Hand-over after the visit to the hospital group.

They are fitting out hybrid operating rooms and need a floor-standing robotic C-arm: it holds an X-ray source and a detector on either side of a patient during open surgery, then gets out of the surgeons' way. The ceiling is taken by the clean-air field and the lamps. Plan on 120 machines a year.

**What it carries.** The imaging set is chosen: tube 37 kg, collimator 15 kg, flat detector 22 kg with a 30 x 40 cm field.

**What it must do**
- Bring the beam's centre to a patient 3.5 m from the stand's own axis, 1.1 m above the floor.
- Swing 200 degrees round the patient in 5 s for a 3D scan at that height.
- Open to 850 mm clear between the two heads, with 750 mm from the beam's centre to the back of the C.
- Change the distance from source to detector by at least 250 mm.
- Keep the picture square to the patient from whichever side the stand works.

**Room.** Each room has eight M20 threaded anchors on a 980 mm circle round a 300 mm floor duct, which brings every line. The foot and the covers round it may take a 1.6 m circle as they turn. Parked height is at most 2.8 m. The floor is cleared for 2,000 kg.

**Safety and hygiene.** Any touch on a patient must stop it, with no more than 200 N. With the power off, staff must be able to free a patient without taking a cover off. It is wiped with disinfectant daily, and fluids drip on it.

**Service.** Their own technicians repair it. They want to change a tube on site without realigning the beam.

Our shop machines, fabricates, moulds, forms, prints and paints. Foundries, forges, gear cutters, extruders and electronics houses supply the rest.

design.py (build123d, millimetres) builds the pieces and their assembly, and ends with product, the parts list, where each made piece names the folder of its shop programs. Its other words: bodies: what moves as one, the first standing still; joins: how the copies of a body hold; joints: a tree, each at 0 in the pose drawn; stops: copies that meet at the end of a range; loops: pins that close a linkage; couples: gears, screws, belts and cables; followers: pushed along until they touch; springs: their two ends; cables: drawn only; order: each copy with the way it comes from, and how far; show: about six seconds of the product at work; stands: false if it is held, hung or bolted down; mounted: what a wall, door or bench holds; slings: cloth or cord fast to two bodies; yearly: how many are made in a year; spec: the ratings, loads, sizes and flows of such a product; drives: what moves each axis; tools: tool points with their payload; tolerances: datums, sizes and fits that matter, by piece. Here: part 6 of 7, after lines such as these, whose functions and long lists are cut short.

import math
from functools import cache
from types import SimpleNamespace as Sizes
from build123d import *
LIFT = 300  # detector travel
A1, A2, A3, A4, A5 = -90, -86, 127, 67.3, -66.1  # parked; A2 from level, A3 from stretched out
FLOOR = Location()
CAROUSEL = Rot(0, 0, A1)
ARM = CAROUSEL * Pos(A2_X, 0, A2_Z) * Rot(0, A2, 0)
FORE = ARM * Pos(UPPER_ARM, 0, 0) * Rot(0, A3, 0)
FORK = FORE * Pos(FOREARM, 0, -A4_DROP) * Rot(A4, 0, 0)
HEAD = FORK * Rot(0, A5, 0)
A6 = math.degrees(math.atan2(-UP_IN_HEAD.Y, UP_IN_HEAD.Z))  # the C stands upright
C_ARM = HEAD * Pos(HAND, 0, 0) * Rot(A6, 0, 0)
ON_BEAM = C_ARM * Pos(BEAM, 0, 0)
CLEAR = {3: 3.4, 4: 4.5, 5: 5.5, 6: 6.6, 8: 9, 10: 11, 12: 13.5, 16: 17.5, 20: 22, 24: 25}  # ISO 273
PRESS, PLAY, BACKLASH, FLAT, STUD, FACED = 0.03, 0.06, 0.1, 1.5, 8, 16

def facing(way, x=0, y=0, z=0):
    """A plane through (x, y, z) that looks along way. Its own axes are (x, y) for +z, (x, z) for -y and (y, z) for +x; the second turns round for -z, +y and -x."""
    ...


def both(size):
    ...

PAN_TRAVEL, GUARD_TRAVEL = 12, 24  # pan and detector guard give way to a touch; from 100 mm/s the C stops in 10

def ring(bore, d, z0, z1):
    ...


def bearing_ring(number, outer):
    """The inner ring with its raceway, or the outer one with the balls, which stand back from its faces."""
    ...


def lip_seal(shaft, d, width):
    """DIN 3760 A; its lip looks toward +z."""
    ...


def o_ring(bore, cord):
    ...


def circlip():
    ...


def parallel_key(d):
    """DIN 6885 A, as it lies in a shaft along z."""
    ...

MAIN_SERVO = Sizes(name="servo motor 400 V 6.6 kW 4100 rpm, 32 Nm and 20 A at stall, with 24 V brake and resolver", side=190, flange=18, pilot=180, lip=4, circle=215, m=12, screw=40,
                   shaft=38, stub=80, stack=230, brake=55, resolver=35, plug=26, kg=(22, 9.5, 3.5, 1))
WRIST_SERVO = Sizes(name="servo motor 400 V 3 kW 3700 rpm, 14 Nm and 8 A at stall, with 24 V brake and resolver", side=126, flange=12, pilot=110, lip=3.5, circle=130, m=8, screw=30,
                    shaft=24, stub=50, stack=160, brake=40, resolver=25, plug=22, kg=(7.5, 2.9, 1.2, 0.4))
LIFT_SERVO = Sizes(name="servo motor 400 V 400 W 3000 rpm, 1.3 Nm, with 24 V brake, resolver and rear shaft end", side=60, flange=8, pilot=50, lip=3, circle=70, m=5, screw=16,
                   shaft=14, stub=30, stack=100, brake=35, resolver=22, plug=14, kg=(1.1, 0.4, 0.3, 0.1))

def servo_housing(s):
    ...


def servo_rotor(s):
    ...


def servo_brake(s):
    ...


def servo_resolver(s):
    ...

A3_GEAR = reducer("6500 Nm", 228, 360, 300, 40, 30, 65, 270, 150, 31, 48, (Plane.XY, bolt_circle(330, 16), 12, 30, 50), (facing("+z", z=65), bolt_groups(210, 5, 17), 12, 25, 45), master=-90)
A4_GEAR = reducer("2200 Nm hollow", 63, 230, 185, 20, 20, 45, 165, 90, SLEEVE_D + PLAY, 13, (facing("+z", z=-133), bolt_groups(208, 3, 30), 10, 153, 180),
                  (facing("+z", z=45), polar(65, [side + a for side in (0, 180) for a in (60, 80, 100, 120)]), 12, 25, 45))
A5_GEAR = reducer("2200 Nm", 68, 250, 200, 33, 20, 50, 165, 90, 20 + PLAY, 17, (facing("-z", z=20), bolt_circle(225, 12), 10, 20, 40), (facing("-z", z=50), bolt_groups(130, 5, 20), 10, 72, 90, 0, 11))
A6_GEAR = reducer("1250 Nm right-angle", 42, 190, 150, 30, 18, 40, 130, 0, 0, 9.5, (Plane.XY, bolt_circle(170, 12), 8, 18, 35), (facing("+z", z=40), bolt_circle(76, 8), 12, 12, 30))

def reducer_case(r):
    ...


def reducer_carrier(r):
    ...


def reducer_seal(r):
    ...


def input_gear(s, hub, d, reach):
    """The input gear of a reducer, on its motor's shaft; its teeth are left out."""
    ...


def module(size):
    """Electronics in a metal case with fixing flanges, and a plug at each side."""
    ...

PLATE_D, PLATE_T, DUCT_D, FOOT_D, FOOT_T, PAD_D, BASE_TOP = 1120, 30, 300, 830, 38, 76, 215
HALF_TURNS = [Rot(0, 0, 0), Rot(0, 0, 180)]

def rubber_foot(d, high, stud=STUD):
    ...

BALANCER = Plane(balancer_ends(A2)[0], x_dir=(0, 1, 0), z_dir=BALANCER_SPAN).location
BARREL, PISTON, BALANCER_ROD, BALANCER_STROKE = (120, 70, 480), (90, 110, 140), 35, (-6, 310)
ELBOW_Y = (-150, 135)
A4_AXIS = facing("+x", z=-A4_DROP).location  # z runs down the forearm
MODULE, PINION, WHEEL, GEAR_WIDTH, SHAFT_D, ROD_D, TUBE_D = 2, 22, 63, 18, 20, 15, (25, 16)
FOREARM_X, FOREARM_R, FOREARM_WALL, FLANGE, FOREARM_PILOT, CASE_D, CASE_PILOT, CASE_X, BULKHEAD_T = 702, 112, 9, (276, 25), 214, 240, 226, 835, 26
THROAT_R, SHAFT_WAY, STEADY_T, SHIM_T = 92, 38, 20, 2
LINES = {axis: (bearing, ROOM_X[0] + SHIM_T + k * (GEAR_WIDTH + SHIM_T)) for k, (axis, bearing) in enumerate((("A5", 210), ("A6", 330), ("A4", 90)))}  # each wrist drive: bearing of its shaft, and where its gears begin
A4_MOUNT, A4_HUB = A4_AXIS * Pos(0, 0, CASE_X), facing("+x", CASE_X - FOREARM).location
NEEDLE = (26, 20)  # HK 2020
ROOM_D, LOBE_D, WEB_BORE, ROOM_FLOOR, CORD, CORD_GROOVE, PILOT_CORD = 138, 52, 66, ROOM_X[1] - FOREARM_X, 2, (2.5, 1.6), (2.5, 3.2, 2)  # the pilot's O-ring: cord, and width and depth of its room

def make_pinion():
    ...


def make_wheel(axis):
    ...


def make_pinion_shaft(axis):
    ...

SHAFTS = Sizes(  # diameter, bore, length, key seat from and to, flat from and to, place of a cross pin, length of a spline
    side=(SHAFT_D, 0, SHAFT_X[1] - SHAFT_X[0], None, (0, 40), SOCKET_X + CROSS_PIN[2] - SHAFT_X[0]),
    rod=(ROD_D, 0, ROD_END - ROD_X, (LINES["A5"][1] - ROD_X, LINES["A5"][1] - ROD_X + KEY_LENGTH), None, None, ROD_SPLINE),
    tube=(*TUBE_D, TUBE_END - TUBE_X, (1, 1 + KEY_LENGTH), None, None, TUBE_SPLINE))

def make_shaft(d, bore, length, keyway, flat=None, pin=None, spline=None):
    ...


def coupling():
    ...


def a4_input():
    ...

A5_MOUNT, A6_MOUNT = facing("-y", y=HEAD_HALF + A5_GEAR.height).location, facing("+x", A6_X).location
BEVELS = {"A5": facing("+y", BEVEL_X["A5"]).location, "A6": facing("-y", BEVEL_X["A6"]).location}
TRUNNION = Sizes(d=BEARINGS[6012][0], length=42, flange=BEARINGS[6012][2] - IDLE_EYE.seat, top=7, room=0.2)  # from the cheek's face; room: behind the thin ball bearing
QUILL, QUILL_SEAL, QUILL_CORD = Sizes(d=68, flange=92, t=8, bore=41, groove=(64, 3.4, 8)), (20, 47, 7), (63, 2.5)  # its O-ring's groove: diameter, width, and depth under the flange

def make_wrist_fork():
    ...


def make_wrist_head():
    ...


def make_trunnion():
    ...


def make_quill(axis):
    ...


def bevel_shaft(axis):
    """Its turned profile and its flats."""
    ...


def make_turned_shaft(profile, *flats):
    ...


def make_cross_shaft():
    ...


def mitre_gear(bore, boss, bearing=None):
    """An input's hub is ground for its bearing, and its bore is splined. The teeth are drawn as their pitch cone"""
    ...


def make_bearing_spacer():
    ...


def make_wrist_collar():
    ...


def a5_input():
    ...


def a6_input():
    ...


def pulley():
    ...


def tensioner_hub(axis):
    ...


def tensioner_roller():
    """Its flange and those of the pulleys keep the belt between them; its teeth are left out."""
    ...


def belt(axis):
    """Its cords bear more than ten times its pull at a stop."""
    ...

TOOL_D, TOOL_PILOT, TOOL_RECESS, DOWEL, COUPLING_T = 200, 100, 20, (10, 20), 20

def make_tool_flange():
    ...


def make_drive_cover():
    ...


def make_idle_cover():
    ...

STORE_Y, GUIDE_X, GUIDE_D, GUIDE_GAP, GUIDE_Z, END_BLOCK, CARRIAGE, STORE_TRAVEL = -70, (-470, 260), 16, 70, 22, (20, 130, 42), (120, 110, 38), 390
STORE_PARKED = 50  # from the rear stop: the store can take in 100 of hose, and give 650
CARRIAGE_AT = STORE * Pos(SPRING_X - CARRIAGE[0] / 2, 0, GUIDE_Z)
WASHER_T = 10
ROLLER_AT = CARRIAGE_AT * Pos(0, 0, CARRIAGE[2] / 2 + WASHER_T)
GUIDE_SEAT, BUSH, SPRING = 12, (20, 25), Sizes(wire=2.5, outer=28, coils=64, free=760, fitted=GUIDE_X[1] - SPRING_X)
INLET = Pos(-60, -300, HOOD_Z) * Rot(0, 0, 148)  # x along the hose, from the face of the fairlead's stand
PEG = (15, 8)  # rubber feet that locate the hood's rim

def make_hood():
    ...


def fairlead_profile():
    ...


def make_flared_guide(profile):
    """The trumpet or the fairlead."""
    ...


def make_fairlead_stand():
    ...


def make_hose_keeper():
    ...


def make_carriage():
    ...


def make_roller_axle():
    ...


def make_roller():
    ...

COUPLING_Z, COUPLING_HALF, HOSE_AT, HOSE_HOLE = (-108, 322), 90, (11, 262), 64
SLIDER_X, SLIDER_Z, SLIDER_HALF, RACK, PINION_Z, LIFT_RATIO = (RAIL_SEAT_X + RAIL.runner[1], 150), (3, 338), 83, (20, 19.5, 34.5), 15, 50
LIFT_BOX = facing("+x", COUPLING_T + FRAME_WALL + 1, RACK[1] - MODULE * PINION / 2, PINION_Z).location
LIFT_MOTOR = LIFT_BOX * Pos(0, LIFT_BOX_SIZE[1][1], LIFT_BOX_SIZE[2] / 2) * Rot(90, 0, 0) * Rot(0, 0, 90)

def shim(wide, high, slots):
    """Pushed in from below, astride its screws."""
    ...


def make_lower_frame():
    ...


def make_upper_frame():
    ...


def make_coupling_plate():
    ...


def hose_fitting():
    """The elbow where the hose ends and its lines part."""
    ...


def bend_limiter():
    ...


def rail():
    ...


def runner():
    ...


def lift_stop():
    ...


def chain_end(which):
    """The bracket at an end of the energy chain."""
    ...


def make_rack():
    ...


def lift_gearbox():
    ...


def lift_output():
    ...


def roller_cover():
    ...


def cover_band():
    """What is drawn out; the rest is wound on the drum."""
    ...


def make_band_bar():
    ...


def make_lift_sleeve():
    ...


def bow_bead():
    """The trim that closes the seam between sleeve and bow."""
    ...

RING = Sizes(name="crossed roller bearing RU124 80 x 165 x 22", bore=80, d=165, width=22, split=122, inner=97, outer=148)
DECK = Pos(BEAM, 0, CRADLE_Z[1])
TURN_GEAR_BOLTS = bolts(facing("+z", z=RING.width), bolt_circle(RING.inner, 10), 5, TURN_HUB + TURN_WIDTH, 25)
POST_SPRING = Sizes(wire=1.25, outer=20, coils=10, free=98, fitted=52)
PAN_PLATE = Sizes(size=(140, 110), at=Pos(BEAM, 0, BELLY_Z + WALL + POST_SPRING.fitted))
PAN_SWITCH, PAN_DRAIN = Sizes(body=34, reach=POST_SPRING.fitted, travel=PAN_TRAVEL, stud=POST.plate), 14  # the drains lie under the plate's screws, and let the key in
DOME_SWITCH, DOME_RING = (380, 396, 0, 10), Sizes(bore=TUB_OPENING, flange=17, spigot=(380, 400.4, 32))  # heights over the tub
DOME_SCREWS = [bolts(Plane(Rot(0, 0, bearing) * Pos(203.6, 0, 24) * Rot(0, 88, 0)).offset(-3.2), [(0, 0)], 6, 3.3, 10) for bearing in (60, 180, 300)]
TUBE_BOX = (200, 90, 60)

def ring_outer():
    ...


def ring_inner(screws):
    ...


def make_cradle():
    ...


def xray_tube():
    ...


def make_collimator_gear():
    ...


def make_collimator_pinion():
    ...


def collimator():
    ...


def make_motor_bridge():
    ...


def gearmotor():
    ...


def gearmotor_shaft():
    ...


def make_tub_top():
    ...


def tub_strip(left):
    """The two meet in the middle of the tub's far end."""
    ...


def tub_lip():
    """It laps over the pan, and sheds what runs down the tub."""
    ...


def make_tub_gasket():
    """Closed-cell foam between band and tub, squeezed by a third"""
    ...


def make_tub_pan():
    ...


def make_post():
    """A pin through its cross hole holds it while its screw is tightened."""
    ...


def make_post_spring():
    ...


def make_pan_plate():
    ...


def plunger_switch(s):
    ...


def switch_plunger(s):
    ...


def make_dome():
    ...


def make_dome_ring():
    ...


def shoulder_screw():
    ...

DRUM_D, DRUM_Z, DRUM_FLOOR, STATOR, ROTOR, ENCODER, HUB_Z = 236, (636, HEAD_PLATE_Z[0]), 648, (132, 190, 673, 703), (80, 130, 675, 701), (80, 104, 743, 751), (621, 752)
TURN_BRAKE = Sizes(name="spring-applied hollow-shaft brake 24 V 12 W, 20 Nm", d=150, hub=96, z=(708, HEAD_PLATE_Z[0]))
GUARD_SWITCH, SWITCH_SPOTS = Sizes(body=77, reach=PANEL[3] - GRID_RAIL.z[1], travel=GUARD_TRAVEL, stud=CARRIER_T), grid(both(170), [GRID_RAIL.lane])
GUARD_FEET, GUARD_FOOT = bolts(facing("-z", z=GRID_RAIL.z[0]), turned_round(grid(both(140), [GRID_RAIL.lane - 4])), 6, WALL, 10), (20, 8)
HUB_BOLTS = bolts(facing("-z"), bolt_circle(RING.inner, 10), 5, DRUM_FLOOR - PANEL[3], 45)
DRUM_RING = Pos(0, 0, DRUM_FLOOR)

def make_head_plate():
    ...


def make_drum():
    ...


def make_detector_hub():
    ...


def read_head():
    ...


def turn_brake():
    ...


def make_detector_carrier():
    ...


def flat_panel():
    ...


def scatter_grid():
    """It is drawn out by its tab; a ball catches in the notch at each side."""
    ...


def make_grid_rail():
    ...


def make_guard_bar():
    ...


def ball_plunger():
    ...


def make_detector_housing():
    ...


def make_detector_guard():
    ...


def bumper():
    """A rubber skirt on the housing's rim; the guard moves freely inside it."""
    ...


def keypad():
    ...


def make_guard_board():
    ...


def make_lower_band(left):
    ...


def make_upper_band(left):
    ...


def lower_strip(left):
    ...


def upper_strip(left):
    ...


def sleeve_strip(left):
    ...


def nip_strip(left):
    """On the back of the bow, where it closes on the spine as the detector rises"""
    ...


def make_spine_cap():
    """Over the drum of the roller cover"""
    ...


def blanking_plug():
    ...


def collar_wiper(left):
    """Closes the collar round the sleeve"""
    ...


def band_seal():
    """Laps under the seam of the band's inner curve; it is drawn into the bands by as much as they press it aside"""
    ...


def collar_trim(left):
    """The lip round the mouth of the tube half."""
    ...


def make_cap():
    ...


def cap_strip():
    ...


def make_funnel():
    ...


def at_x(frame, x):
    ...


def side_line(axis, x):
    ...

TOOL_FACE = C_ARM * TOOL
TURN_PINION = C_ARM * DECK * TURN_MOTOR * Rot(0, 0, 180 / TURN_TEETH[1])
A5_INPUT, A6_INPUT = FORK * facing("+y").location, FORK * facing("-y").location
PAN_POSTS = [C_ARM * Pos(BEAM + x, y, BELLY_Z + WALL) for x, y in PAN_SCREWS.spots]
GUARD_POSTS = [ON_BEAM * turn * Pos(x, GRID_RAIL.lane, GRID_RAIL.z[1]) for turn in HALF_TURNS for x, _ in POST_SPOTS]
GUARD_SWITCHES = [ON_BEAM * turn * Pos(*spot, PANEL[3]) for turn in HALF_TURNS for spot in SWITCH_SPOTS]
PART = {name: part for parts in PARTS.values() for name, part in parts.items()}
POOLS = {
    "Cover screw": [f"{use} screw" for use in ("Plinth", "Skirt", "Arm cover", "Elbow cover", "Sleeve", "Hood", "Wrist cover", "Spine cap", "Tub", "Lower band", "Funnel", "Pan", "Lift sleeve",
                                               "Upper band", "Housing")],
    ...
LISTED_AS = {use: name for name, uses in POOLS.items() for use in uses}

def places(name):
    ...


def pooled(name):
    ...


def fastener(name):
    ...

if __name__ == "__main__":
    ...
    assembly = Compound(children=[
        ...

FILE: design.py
        *[at * make_fairlead_stand() for at in places("Fairlead stand")],  # Fairlead stand
        *[at * fastener("Fairlead stand screw") for at in places("Fairlead stand screw")],  # Fairlead stand screw
        *[at * make_flared_guide(fairlead_profile()) for at in places("Fairlead")],  # Fairlead
        *[at * rubber_foot(*PEG) for at in places("Hood peg")],  # Hood peg
        *[at * fastener("Hood spacer") for at in places("Hood spacer")],  # Hood spacer
        *[at * make_hood() for at in places("Hood")],  # Hood
        *[at * make_carriage() for at in places("Carriage")],  # Carriage
        *[at * ring(GUIDE_D + PLAY, BUSH[0], -BUSH[1], 0) for at in places("Carriage bush")],  # Carriage bush
        *[at * ring(CLEAR[10], 48, 0, WASHER_T) for at in places("Thrust washer")],  # Thrust washer
        *[at * make_roller_axle() for at in places("Roller axle")],  # Roller axle
        *[at * make_hose_keeper() for at in places("Hose keeper")],  # Hose keeper
        *[at * fastener("Axle screw") for at in places("Axle screw")],  # Axle screw
        *[at * make_roller() for at in places("Hose roller")],  # Hose roller
        *[at * servo_rotor(MAIN_SERVO) for at in places("A3 rotor")],  # A3 rotor
        *[at * input_gear(MAIN_SERVO, 60, 30, ELBOW_Y[1] - ELBOW_Y[0] + A3_GEAR.height - 5) for at in places("A3 input gear")],  # A3 input gear
        *[at * servo_rotor(WRIST_SERVO) for at in places("A4 rotor")],  # A4 rotor
        *[at * coupling() for at in places("A4 coupling")],  # A4 coupling
        *[at * make_shaft(*SHAFTS.side) for at in places("A4 shaft")],  # A4 shaft
        *[at * bearing_ring(6006, False) for at in places("A4 bearing ring")],  # A4 bearing ring
        *[at * make_pinion_shaft("A4") for at in places("A4 pinion")],  # A4 pinion
        *[at * bearing_ring(6204, False) for at in places("A4 front ring")],  # A4 front ring
        *[at * fastener("Cross pin") for at in pooled("Cross pin")],  # Cross pin
        *[at * servo_rotor(WRIST_SERVO) for at in places("A5 rotor")],  # A5 rotor
        *[at * coupling() for at in places("A5 coupling")],  # A5 coupling
        *[at * make_shaft(*SHAFTS.side) for at in places("A5 shaft")],  # A5 shaft
        *[at * bearing_ring(6006, False) for at in places("A5 bearing ring")],  # A5 bearing ring
        *[at * make_pinion_shaft("A5") for at in places("A5 pinion")],  # A5 pinion
        *[at * bearing_ring(6204, False) for at in places("A5 front ring")],  # A5 front ring
        *[at * servo_rotor(WRIST_SERVO) for at in places("A6 rotor")],  # A6 rotor
        *[at * coupling() for at in places("A6 coupling")],  # A6 coupling
        *[at * make_shaft(*SHAFTS.side) for at in places("A6 shaft")],  # A6 shaft
        *[at * bearing_ring(6006, False) for at in places("A6 bearing ring")],  # A6 bearing ring
        *[at * make_pinion_shaft("A6") for at in places("A6 pinion")],  # A6 pinion
        *[at * bearing_ring(6204, False) for at in places("A6 front ring")],  # A6 front ring
        *[at * a4_input() for at in places("A4 input sleeve")],  # A4 input sleeve
        *[at * make_wheel("A4") for at in places("A4 wheel")],  # A4 wheel
        *[at * bearing_ring(6005, True) for at in places("Tube bearing")],  # Tube bearing
        *[at * make_shaft(*SHAFTS.rod) for at in places("Centre rod")],  # Centre rod
        *[at * parallel_key(ROD_D) for at in places("Rod key")],  # Rod key
        *[at * make_wheel("A5") for at in places("A5 wheel")],  # A5 wheel
        *[at * bearing_ring(6002, False) for at in places("Rod bearing ring")],  # Rod bearing ring
        *[at * ring(ROD_D + PLAY, 21, 0, SHIM_T) for at in places("Wheel shim")],  # Wheel shim
        *[at * bearing_ring(6002, False) for at in places("Wheel bearing ring")],  # Wheel bearing ring
        *[at * mitre_gear(ROD_D, 31, 6005) for at in places("A5 bevel input")],  # A5 bevel input
        *[at * bearing_ring(6005, False) for at in places("Rod end ring")],  # Rod end ring
        *[at * make_shaft(*SHAFTS.tube) for at in places("Centre tube")],  # Centre tube
        *[at * parallel_key(TUBE_D[0]) for at in places("Tube key")],  # Tube key
        *[at * make_wheel("A6") for at in places("A6 wheel")],  # A6 wheel
        *[at * bearing_ring(6002, True) for at in places("Wheel bearing")],  # Wheel bearing
        *[at * bearing_ring(6005, False) for at in places("Tube bearing ring")],  # Tube bearing ring
        *[at * mitre_gear(TUBE_D[0], 47, 6008) for at in places("A6 bevel input")],  # A6 bevel input
        *[at * bearing_ring(6008, False) for at in places("Tube end ring")],  # Tube end ring
        *[at * make_wrist_fork() for at in places("Wrist fork")],  # Wrist fork
        *[at * reducer_carrier(A4_GEAR) for at in places("A4 carrier")],  # A4 carrier
        *[at * fastener("A4 hub screw") for at in places("A4 hub screw")],  # A4 hub screw
        *[at * o_ring(A4_GEAR.spigot, PILOT_CORD[0]) for at in places("Fork O-ring")],  # Fork O-ring
        *[at * bearing_ring(6005, True) for at in places("Rod end bearing")],  # Rod end bearing
        *[at * bearing_ring(6008, True) for at in places("Tube end bearing")],  # Tube end bearing
        *[at * make_bearing_spacer() for at in places("Bearing spacer")],  # Bearing spacer
        *[at * make_quill("A5") for at in places("A5 quill")],  # A5 quill
        *[at * make_quill("A6") for at in places("A6 quill")],  # A6 quill
        *[at * bearing_ring(6204, True) for at in places("A5 quill bearing")],  # A5 quill bearing
        *[at * bearing_ring(6204, True) for at in places("A6 quill bearing")],  # A6 quill bearing
        *[at * lip_seal(*QUILL_SEAL) for at in places("Quill seal")],  # Quill seal
        *[at * o_ring(QUILL.groove[0], QUILL_CORD[1]) for at in places("Quill O-ring")],  # Quill O-ring
        *[at * fastener("Quill screw") for at in places("Quill screw")],  # Quill screw
        *[at * make_wrist_collar() for at in places("Wrist collar")],  # Wrist collar
        *[at * fastener("Wrist collar screw") for at in places("Wrist collar screw")],  # Wrist collar screw
        *[at * reducer_case(A5_GEAR) for at in places("A5 reducer")],  # A5 reducer
        *[at * reducer_seal(A5_GEAR) for at in places("A5 seal")],  # A5 seal
        *[at * fastener("A5 case screw") for at in places("A5 case screw")],  # A5 case screw
        *[at * bearing_ring(6012, True) for at in places("Idle bearing")],  # Idle bearing
        *[at * belt("A5") for at in places("A5 belt")],  # A5 belt
        *[at * belt("A6") for at in places("A6 belt")],  # A6 belt
        *[at * tensioner_hub("A5") for at in places("A5 tensioner")],  # A5 tensioner
        *[at * fastener("A5 tensioner screw") for at in places("A5 tensioner screw")],  # A5 tensioner screw
        *[at * tensioner_hub("A6") for at in places("A6 tensioner")],  # A6 tensioner
        *[at * fastener("A6 tensioner screw") for at in places("A6 tensioner screw")],  # A6 tensioner screw
        *[at * fastener("Drive cover spacer") for at in places("Drive cover spacer")],  # Drive cover spacer
        *[at * make_drive_cover() for at in places("Drive cover")],  # Drive cover
        *[at * fastener("Idle cover spacer") for at in places("Idle cover spacer")],  # Idle cover spacer
        *[at * make_idle_cover() for at in places("Idle cover")],  # Idle cover
        *[at * tensioner_roller() for at in places("A5 tension roller")],  # A5 tension roller
        *[at * tensioner_roller() for at in places("A6 tension roller")],  # A6 tension roller
        *[at * mitre_gear(SHAFT_D - PRESS, 27) for at in places("A5 bevel output")],  # A5 bevel output
        *[at * make_turned_shaft(*bevel_shaft("A5")) for at in places("A5 bevel shaft")],  # A5 bevel shaft
        *[at * bearing_ring(6204, False) for at in places("A5 quill ring")],  # A5 quill ring
        *[at * circlip() for at in places("A5 circlip")],  # A5 circlip
        *[at * pulley() for at in places("A5 driving pulley")],  # A5 driving pulley
        *[at * a5_input() for at in places("A5 input shaft")],  # A5 input shaft
        *[at * pulley() for at in places("A5 driven pulley")],  # A5 driven pulley
        *[at * mitre_gear(SHAFT_D - PRESS, 27) for at in places("A6 bevel output")],  # A6 bevel output
        *[at * make_turned_shaft(*bevel_shaft("A6")) for at in places("A6 bevel shaft")],  # A6 bevel shaft
        *[at * bearing_ring(6204, False) for at in places("A6 quill ring")],  # A6 quill ring
        *[at * circlip() for at in places("A6 circlip")],  # A6 circlip
        *[at * pulley() for at in places("A6 driving pulley")],  # A6 driving pulley
        *[at * make_cross_shaft() for at in places("Cross shaft")],  # Cross shaft
        *[at * bearing_ring(6804, False) for at in places("Cross bearing ring")],  # Cross bearing ring
        *[at * circlip() for at in places("Cross circlip")],  # Cross circlip
        *[at * a6_input() for at in places("A6 input sleeve")],  # A6 input sleeve
        *[at * pulley() for at in places("A6 driven pulley")],  # A6 driven pulley
        *[at * make_wrist_head() for at in places("Wrist head")],  # Wrist head
        *[at * reducer_carrier(A5_GEAR) for at in places("A5 carrier")],  # A5 carrier
        *[at * fastener("A5 hub screw") for at in places("A5 hub screw")],  # A5 hub screw
        *[at * make_trunnion() for at in places("Trunnion")],  # Trunnion
        *[at * fastener("Trunnion screw") for at in places("Trunnion screw")],  # Trunnion screw
        *[at * bearing_ring(6012, False) for at in places("Idle bearing ring")],  # Idle bearing ring
        *[at * ring(SHAFT_D + PLAY, NEEDLE[0], TRUNNION.top - NEEDLE[1], TRUNNION.top) for at in places("Needle bearing")],  # Needle bearing
        *[at * bearing_ring(6804, True) for at in places("Cross bearing")],  # Cross bearing
        *[at * reducer_case(A6_GEAR) for at in places("A6 reducer")],  # A6 reducer
        *[at * reducer_seal(A6_GEAR) for at in places("A6 seal")],  # A6 seal
        *[at * fastener("A6 case screw") for at in places("A6 case screw")],  # A6 case screw
        *[at * reducer_carrier(A6_GEAR) for at in places("A6 carrier")],  # A6 carrier
        *[at * make_tool_flange() for at in places("Tool flange")],  # Tool flange
        *[at * fastener("A6 hub screw") for at in places("A6 hub screw")],  # A6 hub screw
        *[at * ring(0, DOWEL[0], 0, DOWEL[1]) for at in places("Flange dowel")],  # Flange dowel
        *[at * make_coupling_plate() for at in places("Coupling plate")],  # Coupling plate
        *[at * fastener("Flange screw") for at in places("Flange screw")],  # Flange screw
        *[at * make_lower_frame() for at in places("Lower frame")],  # Lower frame
        *[at * fastener("Coupling screw") for at in places("Coupling screw")],  # Coupling screw
        *[at * fastener("Coupling dowel") for at in places("Coupling dowel")],  # Coupling dowel
        *[at * rail() for at in places("Rail")],  # Rail
        *[at * fastener("Rail screw") for at in places("Rail screw")],  # Rail screw
        *[at * lift_stop() for at in places("Lift stop")],  # Lift stop
        *[at * fastener("Lift stop screw") for at in places("Lift stop screw")],  # Lift stop screw
        *[at * lift_gearbox() for at in places("Lift gearbox")],  # Lift gearbox
        *[at * fastener("Lift gearbox screw") for at in places("Lift gearbox screw")],  # Lift gearbox screw
        *[at * fastener("Lift dowel") for at in places("Lift dowel")],  # Lift dowel
        *[at * chain_end("fixed") for at in places("Fixed chain end")],  # Fixed chain end
        *[at * fastener("Bracket screw") for at in pooled("Bracket screw")],  # Bracket screw
        *[at * servo_housing(LIFT_SERVO) for at in places("Lift motor")],  # Lift motor
        *[at * servo_brake(LIFT_SERVO) for at in places("Lift brake")],  # Lift brake
        *[at * servo_resolver(LIFT_SERVO) for at in places("Lift resolver")],  # Lift resolver
        *[at * fastener("Lift motor screw") for at in places("Lift motor screw")],  # Lift motor screw
        *[at * roller_cover() for at in places("Roller cover")],  # Roller cover
        *[at * cover_band() for at in places("Cover band")],  # Cover band
        *[at * fastener("Roller cover screw") for at in places("Roller cover screw")],  # Roller cover screw
        *[at * fastener("Spine cap spacer") for at in places("Spine cap spacer")],  # Spine cap spacer
        *[at * make_spine_cap() for at in places("Spine cap")],  # Spine cap
        *[at * blanking_plug() for at in places("Key plug")],  # Key plug
        *[at * make_cradle() for at in places("Cradle")],  # Cradle
        *[at * fastener("Cradle screw") for at in places("Cradle screw")],  # Cradle screw
        *[at * fastener("Cradle dowel") for at in places("Cradle dowel")],  # Cradle dowel
        *[at * shim(64, 107, both(18)) for at in places("Frame shim")],  # Frame shim
        *[at * shim(30, 74, [0]) for at in places("Tube shim")],  # Tube shim
        *[at * xray_tube() for at in places("X-ray tube")],  # X-ray tube
        *[at * fastener("Tube screw") for at in places("Tube screw")],  # Tube screw
        *[at * module(TUBE_BOX) for at in places("Tube electronics")],  # Tube electronics
        *[at * ring_outer() for at in places("Collimator bearing")],  # Collimator bearing
        *[at * fastener("Collimator bearing screw") for at in places("Collimator bearing screw")],  # Collimator bearing screw
        *[at * make_motor_bridge() for at in places("Motor bridge")],  # Motor bridge
        *[at * fastener("Bridge screw") for at in places("Bridge screw")],  # Bridge screw
        *[at * gearmotor() for at in places("Collimator motor")],  # Collimator motor
        *[at * fastener("Collimator motor screw") for at in places("Collimator motor screw")],  # Collimator motor screw
        *[at * make_tub_top() for at in places("Tub top")],  # Tub top
        *[at * tub_lip() for at in places("Tub lip")],  # Tub lip
        *[at * make_tub_gasket() for at in places("Tub gasket")],  # Tub gasket
        *[at * make_pan_plate() for at in places("Pan plate")],  # Pan plate
        *[at * fastener("Pan plate screw") for at in places("Pan plate screw")],  # Pan plate screw
        *[at * plunger_switch(PAN_SWITCH) for at in places("Pan switch")],  # Pan switch
        *[at * switch_plunger(PAN_SWITCH) for at in places("Pan plunger")],  # Pan plunger
        *[at * make_tub_pan() for at in places("Tub pan")],  # Tub pan
        *[at * tub_strip(False) for at in places("Right tub strip")],  # Right tub strip
        *[at * tub_strip(True) for at in places("Left tub strip")],  # Left tub strip
        *[at * ring(*DOME_SWITCH) for at in places("Dome switch")],  # Dome switch
        *[at * make_dome_ring() for at in places("Dome ring")],  # Dome ring
        *[at * make_dome() for at in places("Dome")],  # Dome
        *[at * shoulder_screw() for at in places("Dome guide")],  # Dome guide
        *[at * fastener("Lower band spacer") for at in places("Lower band spacer")],  # Lower band spacer
        *[at * make_lower_band(False) for at in places("Right lower band")],  # Right lower band
        *[at * make_lower_band(True) for at in places("Left lower band")],  # Left lower band
        *[at * lower_strip(False) for at in places("Right lower strip")],  # Right lower strip
        *[at * lower_strip(True) for at in places("Left lower strip")],  # Left lower strip
        *[at * collar_trim(False) for at in places("Right collar trim")],  # Right collar trim
        *[at * collar_trim(True) for at in places("Left collar trim")],  # Left collar trim
        *[at * collar_wiper(False) for at in places("Right collar wiper")],  # Right collar wiper
        *[at * collar_wiper(True) for at in places("Left collar wiper")],  # Left collar wiper
        *[at * band_seal() for at in places("Band seal")],  # Band seal
        *[at * hose_fitting() for at in places("Hose fitting")],  # Hose fitting
        *[at * bend_limiter() for at in places("Bend limiter")],  # Bend limiter
        *[at * fastener("Hose fitting screw") for at in places("Hose fitting screw")],  # Hose fitting screw
        *[at * make_funnel() for at in places("Funnel")],  # Funnel
        *[at * servo_rotor(LIFT_SERVO) for at in places("Lift rotor")],  # Lift rotor
        *[at * input_gear(LIFT_SERVO, 21, 21, LIFT_SERVO.stub + 0.8) for at in places("Lift input gear")],  # Lift input gear
        *[at * lift_output() for at in places("Lift output shaft")],  # Lift output shaft
        *[at * make_pinion() for at in places("Lift pinion")],  # Lift pinion
        *[at * ring_inner(TURN_GEAR_BOLTS) for at in places("Collimator bearing ring")],  # Collimator bearing ring
        *[at * make_collimator_gear() for at in places("Collimator gear")],  # Collimator gear
        *[at * fastener("Collimator gear screw") for at in places("Collimator gear screw")],  # Collimator gear screw
        *[at * collimator() for at in places("Collimator")],  # Collimator
        *[at * fastener("Collimator screw") for at in places("Collimator screw")],  # Collimator screw
        *[at * gearmotor_shaft() for at in places("Collimator motor shaft")],  # Collimator motor shaft
        *[at * make_collimator_pinion() for at in places("Collimator pinion")],  # Collimator pinion
        *[at * make_upper_frame() for at in places("Upper frame")],  # Upper frame
        *[at * runner() for at in places("Runner")],  # Runner
        *[at * fastener("Runner screw") for at in places("Runner screw")],  # Runner screw
        *[at * make_rack() for at in places("Rack")],  # Rack
        *[at * fastener("Rack screw") for at in places("Rack screw")],  # Rack screw
        *[at * chain_end("moving") for at in places("Moving chain end")],  # Moving chain end
        *[at * make_lift_sleeve() for at in places("Lift sleeve")],  # Lift sleeve
        *[at * sleeve_strip(False) for at in places("Right sleeve strip")],  # Right sleeve strip
        *[at * sleeve_strip(True) for at in places("Left sleeve strip")],  # Left sleeve strip
        *[at * bow_bead() for at in places("Bow bead")],  # Bow bead
        *[at * make_band_bar() for at in places("Band bar")],  # Band bar
        *[at * make_head_plate() for at in places("Head plate")],  # Head plate
        *[at * fastener("Head plate screw") for at in places("Head plate screw")],  # Head plate screw
        *[at * fastener("Head dowel") for at in places("Head dowel")],  # Head dowel
        *[at * make_drum() for at in places("Drum")],  # Drum
        *[at * fastener("Drum screw") for at in places("Drum screw")],  # Drum screw
        *[at * fastener("Drum dowel") for at in places("Drum dowel")],  # Drum dowel
        *[at * fastener("Turn stop") for at in places("Turn stop")],  # Turn stop
        *[at * ring_outer() for at in places("Detector bearing")],  # Detector bearing
        *[at * fastener("Detector bearing screw") for at in places("Detector bearing screw")],  # Detector bearing screw
        *[at * ring(*STATOR) for at in places("Detector stator")],  # Detector stator
        *[at * turn_brake() for at in places("Detector brake")],  # Detector brake
        *[at * fastener("Detector brake screw") for at in places("Detector brake screw")],  # Detector brake screw
        *[at * read_head() for at in places("Read head")],  # Read head
        *[at * fastener("Read head screw") for at in places("Read head screw")],  # Read head screw
        *[at * make_guard_board() for at in places("Guard board")],  # Guard board
        *[at * fastener("Cap spacer") for at in places("Cap spacer")],  # Cap spacer
        *[at * make_cap() for at in places("Cap")],  # Cap
        *[at * cap_strip() for at in places("Cap strip")],  # Cap strip
        *[at * fastener("Upper band spacer") for at in places("Upper band spacer")],  # Upper band spacer
        *[at * make_upper_band(False) for at in places("Right upper band")],  # Right upper band
        *[at * make_upper_band(True) for at in places("Left upper band")],  # Left upper band
        *[at * upper_strip(False) for at in places("Right upper strip")],  # Right upper strip
        *[at * upper_strip(True) for at in places("Left upper strip")],  # Left upper strip
        *[at * nip_strip(False) for at in places("Right nip strip")],  # Right nip strip
        *[at * nip_strip(True) for at in places("Left nip strip")],  # Left nip strip
        *[at * ring_inner(HUB_BOLTS) for at in places("Detector bearing ring")],  # Detector bearing ring
        *[at * make_detector_hub() for at in places("Detector hub")],  # Detector hub
        *[at * ring(*ROTOR) for at in places("Detector rotor")],  # Detector rotor
        *[at * ring(RING.bore, TURN_BRAKE.hub, TURN_BRAKE.z[0], TURN_BRAKE.z[1] - 2) for at in places("Detector brake hub")],  # Detector brake hub
        *[at * ring(*ENCODER) for at in places("Encoder ring")],  # Encoder ring
        *[at * make_detector_carrier() for at in places("Detector carrier")],  # Detector carrier
        *[at * fastener("Turn dog") for at in places("Turn dog")],  # Turn dog
        *[at * fastener("Detector hub screw") for at in places("Detector hub screw")],  # Detector hub screw
        *[at * flat_panel() for at in places("Flat detector")],  # Flat detector
        *[at * scatter_grid() for at in places("Scatter grid")],  # Scatter grid
        *[at * fastener("Detector screw") for at in places("Detector screw")],  # Detector screw
        *[at * plunger_switch(GUARD_SWITCH) for at in places("Guard switch")],  # Guard switch
        *[at * switch_plunger(GUARD_SWITCH) for at in pooled("Guard plunger")],  # Guard plunger
        *[at * fastener("Housing spacer") for at in places("Housing spacer")],  # Housing spacer
        *[at * make_detector_housing() for at in places("Detector housing")],  # Detector housing
        *[at * bumper() for at in places("Bumper")],  # Bumper
        *[at * make_detector_guard() for at in places("Detector guard")],  # Detector guard
        *[at * make_grid_rail() for at in places("Grid rail")],  # Grid rail
        *[at * ball_plunger() for at in places("Grid catch")],  # Grid catch
        *[at * rubber_foot(*GUARD_FOOT, 10) for at in places("Guard foot")],  # Guard foot
        *[at * fastener("Guard bar spacer") for at in places("Guard bar spacer")],  # Guard bar spacer
        *[at * make_guard_bar() for at in places("Guard bar")],  # Guard bar
        *[at * fastener("Guard bar screw") for at in places("Guard bar screw")],  # Guard bar screw
        *[at * make_post_spring() for at in pooled("Guard spring")],  # Guard spring
        *[at * make_post() for at in pooled("Guard post")],  # Guard post
        *[at * fastener("Guard post screw") for at in places("Guard post screw")],  # Guard post screw
        *[at * keypad() for at in places("Keypad")],  # Keypad
    ])

# ---------------------------------------------------------------- how it moves and goes together
def numbered(use):
    name = LISTED_AS.get(use, use)
    uses = POOLS.get(name, [use])
    before = sum(len(places(other)) for other in uses[:uses.index(use)])
    return [f"{name}-{before + k + 1}" for k in range(len(places(use)))]


def copies(*names):
    """Every copy of these parts; a name with its number is that copy alone."""
    return [copy for name in names for copy in (numbered(name) if name in PART else [name])]


def one(*names):
    return [numbered(name)[0] for name in names]


def point(frame, *at):
    return [round(c, 3) for c in (frame * Pos(*at)).position]


def way(frame, *along):
    return [round(c, 6) for c in ((frame * Pos(*along)).position - frame.position).normalized()]


def joint(name, on, moves, frame, limits=None, kind="hinge", **more):
    """A joint about or along the frame's z."""
    return {"name": name, "type": kind, "on": on, "moves": moves, "at": point(frame), "axis": way(frame, 0, 0, 1), **({"range": list(limits)} if limits else {}), **more}


def spinner(body, on, frame):
    return joint(body, on, body, frame)


def from_drawn(drawn, low, high):
    return round(low - drawn, 1), round(high - drawn, 1)


def unit(follows, drive, ratio, *between):
    return {"follows": follows, "drive": drive, "ratio": ratio, "between": one(*between), "unit": True}


def geared(follows, drive, ratio, *between):
    return {"follows": follows, "drive": drive, "ratio": ratio, "between": one(*between)}


def drive(name, fixed, moving, rated, peak, speed, brake=True, **more):
    return {"joint": name, "by": one(fixed, moving), "rated": rated, "peak": peak, "speed": speed, "brake": brake, **more}


def put(frame, along, travel, *names):
    return {"put": copies(*names), "from": way(frame, *along), "travel": travel}


def drive_in(*names, some=slice(None)):
    """Screws, spacers and the like, or some of their copies, each along its own axis."""
    steps = []
    for name in names:
        ways = {}
        for copy, at in zip(copies(name)[some], places(name)[some]):
            ways.setdefault(tuple(round(c, 5) + 0 for c in way(at, 0, 0, 1)), []).append(copy)
        reach = fastener(name).bounding_box()
        steps += [{"put": alike, "from": list(along), "travel": 30 + (-reach.min.Z or reach.max.Z)} for along, alike in ways.items()]
    return steps

def from_beside(name, frame, travel):
    """Screws under an overhang: each comes in toward the frame's z, then along its own axis."""
    outward = lambda at: way(frame, *tuple((frame.inverse() * at).position)[:2], 0)
    return [{"put": [copy], "path": [[travel * c for c in way(at, 0, 0, 1)], [400 * c for c in outward(at)]]} for copy, at in zip(copies(name), places(name))]


def first(*names):
    return {"put": copies(*names)}


def group(name, frame, along, travel, *steps):
    """Built aside, then put in as one."""
    return [{"group": name, "steps": list(steps)}, put(frame, along, travel, "@" + name)]


UP, DOWN, FORTH, BACK, LEFT, RIGHT = (0, 0, 1), (0, 0, -1), (1, 0, 0), (-1, 0, 0), (0, 1, 0), (0, -1, 0)


def servo(axis):
    return [f"{axis} {part}" for part in ("motor", "rotor", "brake", "resolver")]


def gearing(axis):
    return [f"{axis} {part}" for part in ("reducer", "carrier", "seal")]


def motor_steps(axis, hub, travel):
    frame = places(f"{axis} motor")[0]
    return [*group(f"{axis} drive", frame, DOWN, travel, first(*servo(axis)), put(frame, UP, 100, hub)), *drive_in(f"{axis} motor screw")]


def pinion_steps(axis):
    """Into its bearing in the plate, with the anvil on the inner ring; then the seal goes on from behind, and the long shaft is pinned on."""
    seal = copies("Shaft seal")[list(LINES).index(axis)]
    return [put(FORE, FORTH, 160, f"{axis} pinion"), put(FORE, BACK, 60, seal), put(FORE, BACK, 60, f"{axis} shaft"), *drive_in(f"{axis} cross pin")]


def quill_steps(axis, k):
    """The pulley is pressed on at the bench, with the anvil on the shaft's inner end."""
    frame, shaft = FORK * BEVELS[axis], f"{axis} bevel shaft"
    return group(f"{axis} quill", frame, UP, 130, first(f"{axis} quill"), put(frame, DOWN, 110, f"Quill O-ring-{k}"),
                 *group(f"{axis} spindle", frame, DOWN, 200, first(shaft), put(frame, DOWN, 50, f"{axis} quill bearing-1", f"{axis} quill ring-1"), put(frame, DOWN, 30, f"{axis} bevel output")),
                 put(frame, UP, 70, f"{axis} quill bearing-2", f"{axis} quill ring-2"), put(frame, UP, 50, f"{axis} circlip"), put(frame, UP, 40, f"Quill seal-{k}"),
                 put(frame, UP, 40, f"{axis} driving pulley"))


def each_along(name, along, travel):
    """Each copy from a side of its own frame."""
    return [put(at, along, travel, copy) for at, copy in zip(places(name), copies(name))]


def halves(frame, travel, name):
    return [put(frame, RIGHT, travel, f"Right {name}"), put(frame, LEFT, travel, f"Left {name}")]


def lined(name, travel, linings):
    """The halves of a cover of the C, each with what is glued to it beforehand."""
    return [step for side, outward in (("Right", RIGHT), ("Left", LEFT)) for step in group(f"{side.lower()} {name}", C_ARM, outward, travel, first(f"{side} {name}"), *linings(side, outward))]


def rail_steps(k):
    """A rail of the guard, with its bar, posts and springs."""
    pair = lambda name: copies(name)[2 * k:2 * k + 2]
    return group(f"rail {k + 1}", C_ARM, DOWN, 100, first(f"Guard bar-{k + 1}"), put(C_ARM, UP, 70, *pair("Guard post")), put(C_ARM, DOWN, 60, *pair("Guard spring")),
                 put(C_ARM, DOWN, 30, f"Grid rail-{k + 1}"), put(C_ARM, DOWN, 50, *pair("Guard post screw")), put(C_ARM * HALF_TURNS[k], LEFT, 40, f"Grid catch-{k + 1}"))


def earthing(name):
    return [put(places(f"{name} lug")[0], UP, 15, f"{name} lug"), *drive_in(f"{name} earth screw")]


BASE_STEPS = [
    first("Floor plate"),
    *group("sockets", FLOOR, UP, 80, first("Socket panel"), put(FLOOR, UP, 40, "Motor socket", "Signal socket", "Hose guide"), put(FLOOR, DOWN, 30, "Motor socket nut", "Signal socket nut", "Hose guide nut")),
    *drive_in("Panel screw", "Plinth spacer"), *earthing("Plate"), put(FLOOR, UP, 60, "Plinth"), *drive_in("Plinth screw"), put(FLOOR, UP, 40, "Light strip"),
    *group("foot", FLOOR, UP, 150, first("Carousel"), put(FLOOR, DOWN, 120, *gearing("A1")), *drive_in("A1 case screw"), put(FLOOR, DOWN, 60, "Leg"), *drive_in("Leg screw"),
           put(FLOOR, DOWN, 220, "Base"), *drive_in("A1 hub screw"), put(FLOOR, DOWN, 80, "Skirt"), *drive_in("Skirt screw")),
    *drive_in("Base screw", "Well spacer"), put(FLOOR, UP, 60, "Carousel clamp"), put(FLOOR, UP, 60, "Mast"), *drive_in("Mast screw"),
    put(CAROUSEL, RIGHT, 100, "Rear pin"), *motor_steps("A1", "A1 input gear", 620),
    put(FLOOR, UP, 600, "Resolver converter"), *drive_in("Converter screw", "Release board spacer"), put(FLOOR, UP, 600, "Brake release board"), *drive_in("Release board screw"), *earthing("Carousel"),
    put(CAROUSEL, RIGHT, 150, *gearing("A2")), *drive_in("A2 case screw", "Shoulder ring spacer"), put(CAROUSEL, RIGHT, 100, "Shoulder ring"), *drive_in("Shoulder ring screw"),
    *motor_steps("A2", "A2 input gear", 400),
    put(CAROUSEL, LEFT, 450, "Hump bracket"), *drive_in("Hump bracket screw", some=slice(4)), *drive_in("Hump spacer"),
    *group("upper arm", CAROUSEL, RIGHT, 300, first("Upper arm"), put(ARM, LEFT, 100, "Arm pin"), put(ARM, LEFT, 150, "Balancer barrel", "Balancer rod"), put(ARM, LEFT, 30, "Arm pin washer"),
           *drive_in("Arm pin screw"), put(ARM, RIGHT, 60, "Arm clamp")),
    *drive_in("A2 hub screw"), put(CAROUSEL, RIGHT, 30, "Rear pin washer"), *drive_in("Rear pin screw"), *earthing("Arm"),
]
GEARBOX_STEPS = [
    first("Bearing plate"), *drive_in("Case dowel"), *(put(FORE, FORTH, 30, f"Shaft bearing-{k + 1}", f"{axis} bearing ring") for k, axis in enumerate(LINES)), *pinion_steps("A5"),
    *group("rod", FORE, FORTH, 80, first("Centre rod"), put(FORE, BACK, 60, "Wheel bearing", "Wheel bearing ring"),
           *group("tube", FORE, FORTH, 320, first("Centre tube"), put(FORE, BACK, 50, "Tube bearing", "Tube bearing ring"), put(places("Centre tube")[0], FORTH, 20, "Tube key"), put(FORE, BACK, 50, "A6 wheel")),
           put(FORE, BACK, 50, "Wheel shim-2"), put(places("Centre rod")[0], FORTH, 20, "Rod key"), put(FORE, BACK, 50, "A5 wheel"), put(FORE, BACK, 30, "Wheel shim-1"), put(FORE, BACK, 30, "Rod bearing", "Rod bearing ring")),
    *pinion_steps("A6"), *pinion_steps("A4"),
    *group("gear case", FORE, FORTH, 350, first("Gear case"), *(put(FORE, BACK, 100, f"Front bearing-{k + 1}", f"{axis} front ring") for k, axis in enumerate(LINES)),
           put(FORE, FORTH, 20, "Pilot O-ring"), put(FORE, FORTH, 70, *gearing("A4"), "A4 input sleeve"), put(FORE, BACK, 100, "A4 wheel"), put(FORE, BACK, 20, "Case O-ring")),
    *each_along("Case plug", UP, 20),
]
FORK_STEPS = [
    first("Wrist fork"), *group("rod end", FORK, BACK, 180, first("A5 bevel input"), put(FORK, FORTH, 30, "Rod end bearing", "Rod end ring")),
    *group("tube gear", FORK, BACK, 90, first("A6 bevel input"), put(FORK, BACK, 30, "Tube end bearing", "Tube end ring")), put(FORK, BACK, 60, "Bearing spacer"), put(FORK, BACK, 20, "Fork O-ring"),
    *quill_steps("A5", 1), *quill_steps("A6", 2), *drive_in("Quill screw"),
]
FOREARM_STEPS = [
    first("Elbow housing"), put(FORE, RIGHT, 80, *gearing("A3")), *drive_in("A3 case screw"), *motor_steps("A3", "A3 input gear", 380),
    *group("forearm tube", FORE, FORTH, 420, first("Forearm"), *group("wrist gearbox", FORE, FORTH, 920, *GEARBOX_STEPS), *drive_in("A4 case screw"),
           *group("steady", FORE, BACK, 400, first("Steady plate"), put(FORE, BACK, 30, "Steady bearing")), *drive_in("Steady screw")),
    *from_beside("Forearm screw", FORE * A4_AXIS, 55),
    *(step for axis in LINES for step in motor_steps(axis, f"{axis} coupling", 350)),
    *group("fork", FORE, FORTH, 220, *FORK_STEPS), *drive_in("A4 hub screw"), put(FORK, UP, 60, "Wrist collar-1"), put(FORK, DOWN, 60, "Wrist collar-2"), *drive_in("Wrist collar screw"),
    *group("head", HEAD, FORTH, 300, first("Wrist head"), put(HEAD, FORTH, 240, *gearing("A6"), "A6 input sleeve"), *drive_in("A6 case screw")),
    # The pulley is pressed on at the bench, with the anvil on the input shaft's end, through the carrier's bore.
    *group("A5 gearing", FORK, LEFT, 100, first(*gearing("A5"), "A5 input shaft"), put(FORK, LEFT, 40, "A5 driven pulley")), *drive_in("A5 case screw", "A5 hub screw"),
    # The idle bearing is pressed onto the bare trunnion by its inner ring, and then, with it, into the fork by its outer ring.
    *group("trunnion", FORK, RIGHT, 200, first("Trunnion"), put(FORK, LEFT, 60, "Idle bearing", "Idle bearing ring"), put(FORK, RIGHT, 40, "Needle bearing"),
           *group("cross shaft", FORK, LEFT, 110, first("Cross shaft"), put(FORK, RIGHT, 90, "Cross circlip-1"), put(FORK, LEFT, 120, "Cross bearing", "Cross bearing ring"), put(FORK, LEFT, 110, "Cross circlip-2"))),
    *drive_in("Trunnion screw"),
    # This pulley is drawn on by a stud in the cross shaft's end, so the thin bearing and its circlips bear nothing.
    put(FORK, RIGHT, 40, "A6 driven pulley"), put(FORK, LEFT, 40, "A5 belt"), put(FORK, RIGHT, 40, "A6 belt"),
    put(FORK, LEFT, 90, "A5 tensioner", "A5 tension roller"), put(FORK, RIGHT, 45, "A6 tensioner", "A6 tension roller"), *drive_in("A5 tensioner screw", "A6 tensioner screw"),
    *drive_in("Drive cover spacer", "Idle cover spacer"), put(FORK, LEFT, 120, "Drive cover"), put(FORK, RIGHT, 60, "Idle cover"), *drive_in("Wrist cover screw"),
    *drive_in("Right elbow spacer", "Left elbow spacer", "Sleeve spacer"), put(FORE, RIGHT, 500, "Rear elbow cover", "Front elbow cover"), put(FORE, LEFT, 500, "Left elbow cover"),
    *drive_in("Cup spacer"), put(FORE, LEFT, 320, "Motor cup"), *drive_in("Elbow cover screw"), put(FORE, RIGHT, 80, "Elbow disc"), *halves(FORE, 260, "sleeve"), *drive_in("Sleeve screw"),
]
STORE_STEPS = [
    first("Hood plate"), put(FORE, UP, 30, "End block-1"), put(FORE, UP, 80, "End block screw-1", "End block screw-2"), put(FORE, FORTH, 780, "Guide rod"),
    *group("carriage", FORE, FORTH, 780, first("Carriage"), put(FORE, BACK, 40, *copies("Carriage bush")[:2]), put(FORE, FORTH, 40, *copies("Carriage bush")[2:])),
    put(FORE, FORTH, 600, "Store spring"), put(FORE, FORTH, 40, "End block-2"), put(FORE, UP, 80, "End block screw-3", "End block screw-4"), put(FORE, UP, 60, "Store buffer", "Hood peg"),
    *group("outlet", FORE, UP, 60, first("Trumpet stand"), put(FORE, FORTH, 30, "Trumpet"), *drive_in("Trumpet screw")), *drive_in("Stand screw"),
    *group("inlet", FORE, UP, 180, first("Fairlead stand"), put(FORE * INLET, FORTH, 30, "Fairlead"), *drive_in("Fairlead screw"), *each_along("Store clamp", UP, 40)), *drive_in("Fairlead stand screw"),
    put(FORE, UP, 60, "Junction box"), *drive_in("Junction box screw"), *earthing("Hood plate"),
    put(FORE, UP, 30, "Thrust washer"), put(FORE, UP, 30, "Hose roller"), put(FORE, UP, 80, "Roller axle"), *each_along("Hose keeper", UP, 80), *drive_in("Axle screw"),
]
DETECTOR_STEPS = [
    first("Drum"), *drive_in("Drum dowel", "Turn stop"), put(C_ARM, UP, 110, "Detector bearing", "Detector bearing ring"), *drive_in("Detector bearing screw"), put(C_ARM, DOWN, 150, "Detector hub"),
    put(C_ARM, UP, 100, "Detector stator", "Detector rotor"), put(C_ARM, UP, 60, "Detector brake", "Detector brake hub"),
    *group("housing", C_ARM, DOWN, 80, first("Detector carrier"), *drive_in("Turn dog", "Housing spacer"),
           put(C_ARM, UP, 80, "Detector housing"), *drive_in("Housing screw")),
    *drive_in("Detector hub screw"), put(C_ARM, DOWN, 100, "Flat detector"), *from_beside("Detector screw", ON_BEAM, 60),
    *(put(C_ARM, DOWN, 110, copy, f"Guard plunger {k + 1}") for k, copy in enumerate(copies("Guard switch"))), put(C_ARM, DOWN, 100, "Guard bar spacer"), put(C_ARM, DOWN, 100, "Bumper"),
    *(step for k in range(len(HALF_TURNS)) for step in rail_steps(k)), put(C_ARM, DOWN, 110, "Guard bar screw"),
    put(C_ARM, DOWN, 100, "Detector guard"), *each_along("Guard foot", UP, 20), put(C_ARM, FORTH, 470, "Scatter grid"),
    *each_along("Keypad", UP, 20),
]
C_STEPS = [
    first("Lower frame"), put(C_ARM, FORTH, 60, "Rail"), put(C_ARM, UP, 40, "Fixed chain end"), *drive_in("Rail screw", "Fixed end screw", "Lift dowel", "Coupling dowel"),
    *group("lift drive", C_ARM, FORTH, 140, first("Lift gearbox", "Lift output shaft"), put(C_ARM, FORTH, 40, "Lift pinion"), *motor_steps("Lift", "Lift input gear", 60)),
    *drive_in("Lift gearbox screw"), put(C_ARM, UP, 400, "Runner"), put(C_ARM, FORTH, 40, "Lift stop"), *drive_in("Lift stop screw"),
    put(C_ARM, FORTH, 60, "Roller cover", "Cover band"), *drive_in("Roller cover screw", "Spine cap spacer"), put(C_ARM, UP, 60, "Spine cap"), *drive_in("Spine cap screw"), put(C_ARM, UP, 20, "Key plug"),
    *group("slider", C_ARM, FORTH, 80, first("Upper frame"), put(C_ARM, BACK, 30, "Rack"), *drive_in("Rack screw"), put(C_ARM, BACK, 50, "Band bar"), *drive_in("Band bar screw")),
    *drive_in("Runner screw", "Upper band spacer"),
    put(C_ARM, FORTH, 40, "Moving chain end"), *drive_in("Moving end screw"),
    put(C_ARM, FORTH, 140, "Lift sleeve"), *drive_in("Lift sleeve screw"), *halves(C_ARM, 20, "sleeve strip"), put(C_ARM, FORTH, 140, "Bow bead"),
    *group("tube end", C_ARM, FORTH, 120, first("Cradle"), put(C_ARM, DOWN, 200, "X-ray tube"), put(C_ARM, DOWN, 100, "Tube shim"), put(C_ARM, RIGHT, 30, "Cradle dowel-3", "Cradle dowel-4"), *drive_in("Tube screw"),
           put(C_ARM, RIGHT, 40, "Tube electronics-1"), put(C_ARM, LEFT, 40, "Tube electronics-2"), *drive_in("Electronics screw"), *earthing("Cradle"),
           put(C_ARM, UP, 40, "Collimator bearing", "Collimator bearing ring"), *drive_in("Collimator bearing screw"), put(C_ARM, UP, 40, "Collimator gear"), *drive_in("Collimator gear screw"),
           *group("turn drive", C_ARM, UP, 60, first("Motor bridge"), put(C_ARM, UP, 40, "Collimator motor", "Collimator motor shaft"), *drive_in("Collimator motor screw"),
                  put(C_ARM, DOWN, 50, "Collimator pinion")),
           *drive_in("Bridge screw"), put(C_ARM, UP, 120, "Collimator"), *drive_in("Collimator screw")),
    put(C_ARM, DOWN, 140, "Frame shim"), put(C_ARM, RIGHT, 30, "Cradle dowel-1", "Cradle dowel-2"), *drive_in("Cradle screw"),
    *group("tub top", C_ARM, UP, 380, first("Tub top"), put(C_ARM, UP, 160, "Tub lip"), put(C_ARM, UP, 120, "Right tub strip", "Left tub strip"), put(C_ARM, BACK, 20, "Tub gasket")),
    *drive_in("Tub screw", some=slice(-len(DOME_SCREWS))),
    *group("pan", C_ARM, DOWN, 200, first("Pan plate"), put(C_ARM, DOWN, 20, "Pan switch", "Pan plunger"), put(C_ARM, UP, 70, "Pan post"), put(C_ARM, DOWN, 60, "Pan spring"),
           put(C_ARM, DOWN, 180, "Tub pan"), *drive_in("Pan screw")), put(C_ARM, DOWN, 90, "Pan plate screw"),
    put(C_ARM, UP, 240, "Dome switch"), put(C_ARM, UP, 240, "Dome ring"), put(C_ARM, UP, 50, "Dome guide"), put(C_ARM, UP, 240, "Dome"), *drive_in("Tub screw", some=slice(-len(DOME_SCREWS), None)), *drive_in("Head dowel"),
    *group("head plate", C_ARM, DOWN, 120, first("Head plate"), *earthing("Head plate")), *drive_in("Head plate screw"),
    *group("detector", C_ARM, DOWN, 80, *DETECTOR_STEPS), *drive_in("Drum screw", "Detector brake screw"), put(C_ARM, UP, 40, "Encoder ring"), put(C_ARM, UP, 40, "Read head"),
    *drive_in("Read head screw", "Guard board spacer"), put(C_ARM, UP, 100, "Guard board"), *drive_in("Guard board screw", "Cap spacer"),
    put(C_ARM, UP, 120, "Cap"), put(C_ARM, UP, 120, "Cap strip"),
    *lined("upper band", 300, lambda side, outward: [put(C_ARM, BACK, 20, f"{side} nip strip")]), *drive_in("Upper band screw"), *halves(C_ARM, 20, "upper strip"),
]
ORDER = [
    *BASE_STEPS, *group("forearm", FORE, LEFT, 150, *FOREARM_STEPS), *drive_in("A3 hub screw"),
    put(C_ARM, FORTH, 30, "Tool flange"), *drive_in("A6 hub screw"), put(C_ARM, FORTH, 30, "Flange dowel"), put(C_ARM, FORTH, 40, "Coupling plate"), *drive_in("Flange screw"),
    *group("C", C_ARM, FORTH, 60, *C_STEPS), *from_beside("Coupling screw", TOOL_FACE, 55), *drive_in("Lower band spacer"),
    *lined("lower band", 140, lambda side, outward: [put(C_ARM, tuple(-c for c in outward), 140, name) for name in (f"{side} collar wiper", *["Band seal"] * (side == "Right"))]), *drive_in("Lower band screw"),
    *halves(C_ARM, 20, "lower strip"), *halves(C_ARM, 140, "collar trim"),
    put(C_ARM, BACK, 110, "Hose fitting"), *from_beside("Hose fitting screw", TOOL_FACE * Pos(HOSE_AT[0], HOSE_AT[1] - 15), 20),
    {"put": ["Funnel-1"], "path": [[82 * c for c in way(C_ARM, *BACK)], [300 * c for c in way(C_ARM, *UP)]]}, *from_beside("Funnel screw", TOOL_FACE * Pos(0, 205), 20), put(C_ARM, UP, 40, "Bend limiter"),
    *group("cable store", FORE, UP, 180, *STORE_STEPS), *drive_in("Hood plate screw", "Hood spacer", "Arm cover spacer"),
    put(ARM, RIGHT, 40, "Saddle"), *drive_in("Saddle screw"), put(ARM, RIGHT, 320, "Arm cover"), *drive_in("Arm cover screw"),
    put(FORE, UP, 260, "Hood"), *drive_in("Hood screw"),
    put(CAROUSEL, LEFT, 560, "Hump"), *drive_in("Hump screw"), *each_along("Stay", FORTH, 150), *drive_in("Hump bracket screw", some=slice(4, None)), *drive_in("Shroud spacer"),
    *halves(CAROUSEL, 720, "well"), *from_beside("Well screw", FLOOR, 20),
    *each_along("Shroud foot", UP, 30), put(CAROUSEL, RIGHT, 720, "Right shroud"),
    *group("left shroud", CAROUSEL, LEFT, 720, first("Left shroud"), *each_along("Rescue socket", UP, 30), *each_along("Rescue socket nut", DOWN, 30)), *drive_in("Shroud screw"),
]


def joined(how, host, *names):
    return [[copy, copies(host)[0], how] for copy in copies(*names)]


JOINS = [
    *joined("glue", "Tub top", "Right tub strip", "Left tub strip", "Dome switch", "Tub lip", "Tub gasket"), *joined("glue", "Cap", "Cap strip"),
    *(pair for side in ("Right", "Left") for pair in (*joined("glue", f"{side} lower band", f"{side} lower strip", f"{side} collar trim", f"{side} collar wiper"),
                                                     *joined("glue", f"{side} upper band", f"{side} upper strip", f"{side} nip strip"))),
    *joined("glue", "Right lower band", "Band seal"), *joined("glue", "Lift sleeve", "Right sleeve strip", "Left sleeve strip", "Bow bead"), *joined("glue", "Band bar", "Cover band"), *joined("snap", "Spine cap", "Key plug"),
    *joined("press", "Lower frame", "Coupling dowel", "Lift dowel"), *joined("press", "Cradle", *copies("Cradle dowel")[:3]), *joined("press", "X-ray tube", "Cradle dowel-4"), *joined("press", "Upper frame", "Head dowel"),
    *joined("press", "Drum", "Drum dowel", "Turn stop"), *joined("press", "Detector carrier", "Turn dog"),
    *([*pair, "glue"] for pair in zip(copies("Light strip"), copies("Plinth"))), *joined("glue", "Rear elbow cover", "Elbow disc-1"), *joined("glue", "Front elbow cover", "Elbow disc-2"),
    *joined("glue", "Drum", "Detector stator"), *joined("glue", "Detector hub", "Detector rotor", "Detector brake hub", "Encoder ring"),
    *(["Scatter grid-1", catch, "snap"] for catch in copies("Grid catch")), *joined("glue", "Detector housing", "Keypad", "Bumper"),
    *(pair for axis in ("A1", "A2", "A3", "Lift") for pair in joined("press", f"{axis} rotor", f"{axis} input gear")),
    *(pair for axis in LINES for pair in (*joined("press", f"{axis} pinion", f"{axis} cross pin", f"{axis} bearing ring", f"{axis} front ring"),
                                             *joined("clamp", f"{axis} coupling", f"{axis} shaft", f"{axis} rotor"))),
    *joined("press", "Steady plate", "Steady bearing"), *joined("press", "Bearing plate", "Shaft bearing", "Rod bearing", "Shaft seal", "Case dowel"), *joined("press", "Gear case", "Front bearing"),
    *joined("press", "Centre rod", "A5 wheel", "Rod bearing ring", "Wheel bearing ring"), *joined("press", "Centre tube", "A6 wheel", "Tube bearing ring"),
    *joined("press", "A6 wheel", "Wheel bearing"), *joined("glue", "A4 wheel", "Tube bearing"), *joined("press", "A5 bevel input", "Rod end ring"), *joined("press", "A6 bevel input", "Tube end ring"),
    *(pair for k, axis in enumerate(BEVELS) for pair in (*joined("press", f"{axis} quill", f"{axis} quill bearing", f"Quill seal-{k + 1}"), *joined("snap", f"{axis} bevel shaft", f"{axis} circlip"),
                                                         *joined("press", f"{axis} bevel shaft", f"{axis} bevel output", f"{axis} quill ring", f"{axis} driving pulley"))),
    *joined("press", "A4 input sleeve", "A4 wheel"), *joined("press", "Wrist fork", "Idle bearing", "Rod end bearing", "Tube end bearing"),
    *joined("press", "Trunnion", "Idle bearing ring", "Needle bearing", "Cross bearing"),
    *joined("press", "A5 input shaft", "A5 driven pulley"), *joined("snap", "Cross shaft", "Cross circlip"),
    *joined("press", "Cross shaft", "A6 driven pulley", "Cross bearing ring"), *joined("press", "Tool flange", "Flange dowel"), *joined("press", "Carriage", "Carriage bush"),
    *joined("press", "Carousel", "Rear pin"), *joined("press", "Upper arm", "Arm pin"), *joined("glue", "Lift output shaft", "Lift pinion"), *joined("glue", "Collimator motor shaft", "Collimator pinion"),
]
ACROSS, ALONG = facing("+y").location, facing("+x").location
JOINTS = [
    joint("A1", "floor", "carousel", at_x(FLOOR, BASE_TOP + 50), both(185)),
    joint("A2", "carousel", "upper arm", at_x(ARM * ACROSS, -90), from_drawn(A2, -128, -5)),  # the bare arm leans back to -140; the shroud stops it
    joint("A3", "upper arm", "forearm", at_x(FORE * ACROSS, -170), from_drawn(A3, 0, 155)),  # the bare arm folds back to -120; the hood stops it
    # The wrist's ranges are the bare arm's. The controller keeps the C off the arm, and the hose within the 750 mm that the store gives
    joint("A4", "forearm", "fork", at_x(FORE * A4_MOUNT, 10), from_drawn(A4, *both(350))),
    joint("A5", "fork", "head", FORK * ACROSS, from_drawn(A5, *both(122))),
    joint("A6", "head", "tube half", at_x(HEAD * A6_MOUNT, 10), from_drawn(A6, *both(350))),
    joint("lift", "tube half", "detector half", C_ARM * Pos(SLIDER_X[0], 0, 170), (-LIFT, 0), "slide"),
    joint("detector", "detector half", "detector", at_x(ON_BEAM * DRUM_RING, 11), both(90)),
    # Guard and pan also tilt on their cones
    joint("guard", "detector", "guard", GUARD_POSTS[0] * Pos(0, 0, POST_SPRING.fitted), (0, GUARD_TRAVEL), "slide"),
    joint("pan", "tube half", "pan", PAN_POSTS[0] * Pos(0, 0, POST_SPRING.fitted), (0, PAN_TRAVEL), "slide"),
    *(joint(f"guard plunger {k + 1}", "detector", f"guard plunger {k + 1}", at_x(at, -GUARD_SWITCH.body), (0, GUARD_TRAVEL), "slide") for k, at in enumerate(GUARD_SWITCHES)),
    joint("pan plunger", "tube half", "pan plunger", at_x(C_ARM * PAN_PLATE.at, -PAN_SWITCH.body), (0, PAN_TRAVEL), "slide"),
    joint("collimator", "tube half", "collimator", at_x(C_ARM * DECK, 11), both(90)),
    *(spinner(f"{axis} rotor", on, places(f"{axis} motor")[0]) for axis, on in (("A1", "carousel"), ("A2", "carousel"), ("A3", "forearm"))),
    *(spinner(f"{axis} shaft", "forearm", side_line(axis, FOREARM_X)) for axis in LINES),
    *(spinner(body, "forearm", at_x(FORE * A4_AXIS, CASE_X)) for body in ("A4 input", "A5 rod", "A6 tube")),
    *(spinner(f"{axis} bevel", "fork", at_x(FORK * BEVELS[axis], 50)) for axis in BEVELS),
    *(spinner(f"{axis} idler", "fork", at_x(places(f"{axis} tension roller")[0], 11)) for axis in BEVELS),
    spinner("A5 input", "fork", at_x(A5_INPUT, 140)), spinner("A6 input", "fork", at_x(A6_INPUT, 110)),
    spinner("lift rotor", "tube half", C_ARM * LIFT_MOTOR), spinner("lift pinion", "tube half", at_x(C_ARM * LIFT_BOX, 40)), spinner("collimator pinion", "tube half", TURN_PINION),
    joint("balancer swing", "carousel", "balancer barrel", CAROUSEL * BALANCER * ALONG, (-30, 30)),
    joint("balancer stroke", "balancer barrel", "balancer rod", at_x(CAROUSEL * BALANCER, 300), BALANCER_STROKE, "slide"),
    joint("cable store", "forearm", "store carriage", FORE * CARRIAGE_AT * ALONG, from_drawn(STORE_PARKED, 0, STORE_TRAVEL), "slide"),
    spinner("store roller", "store carriage", FORE * ROLLER_AT),
]
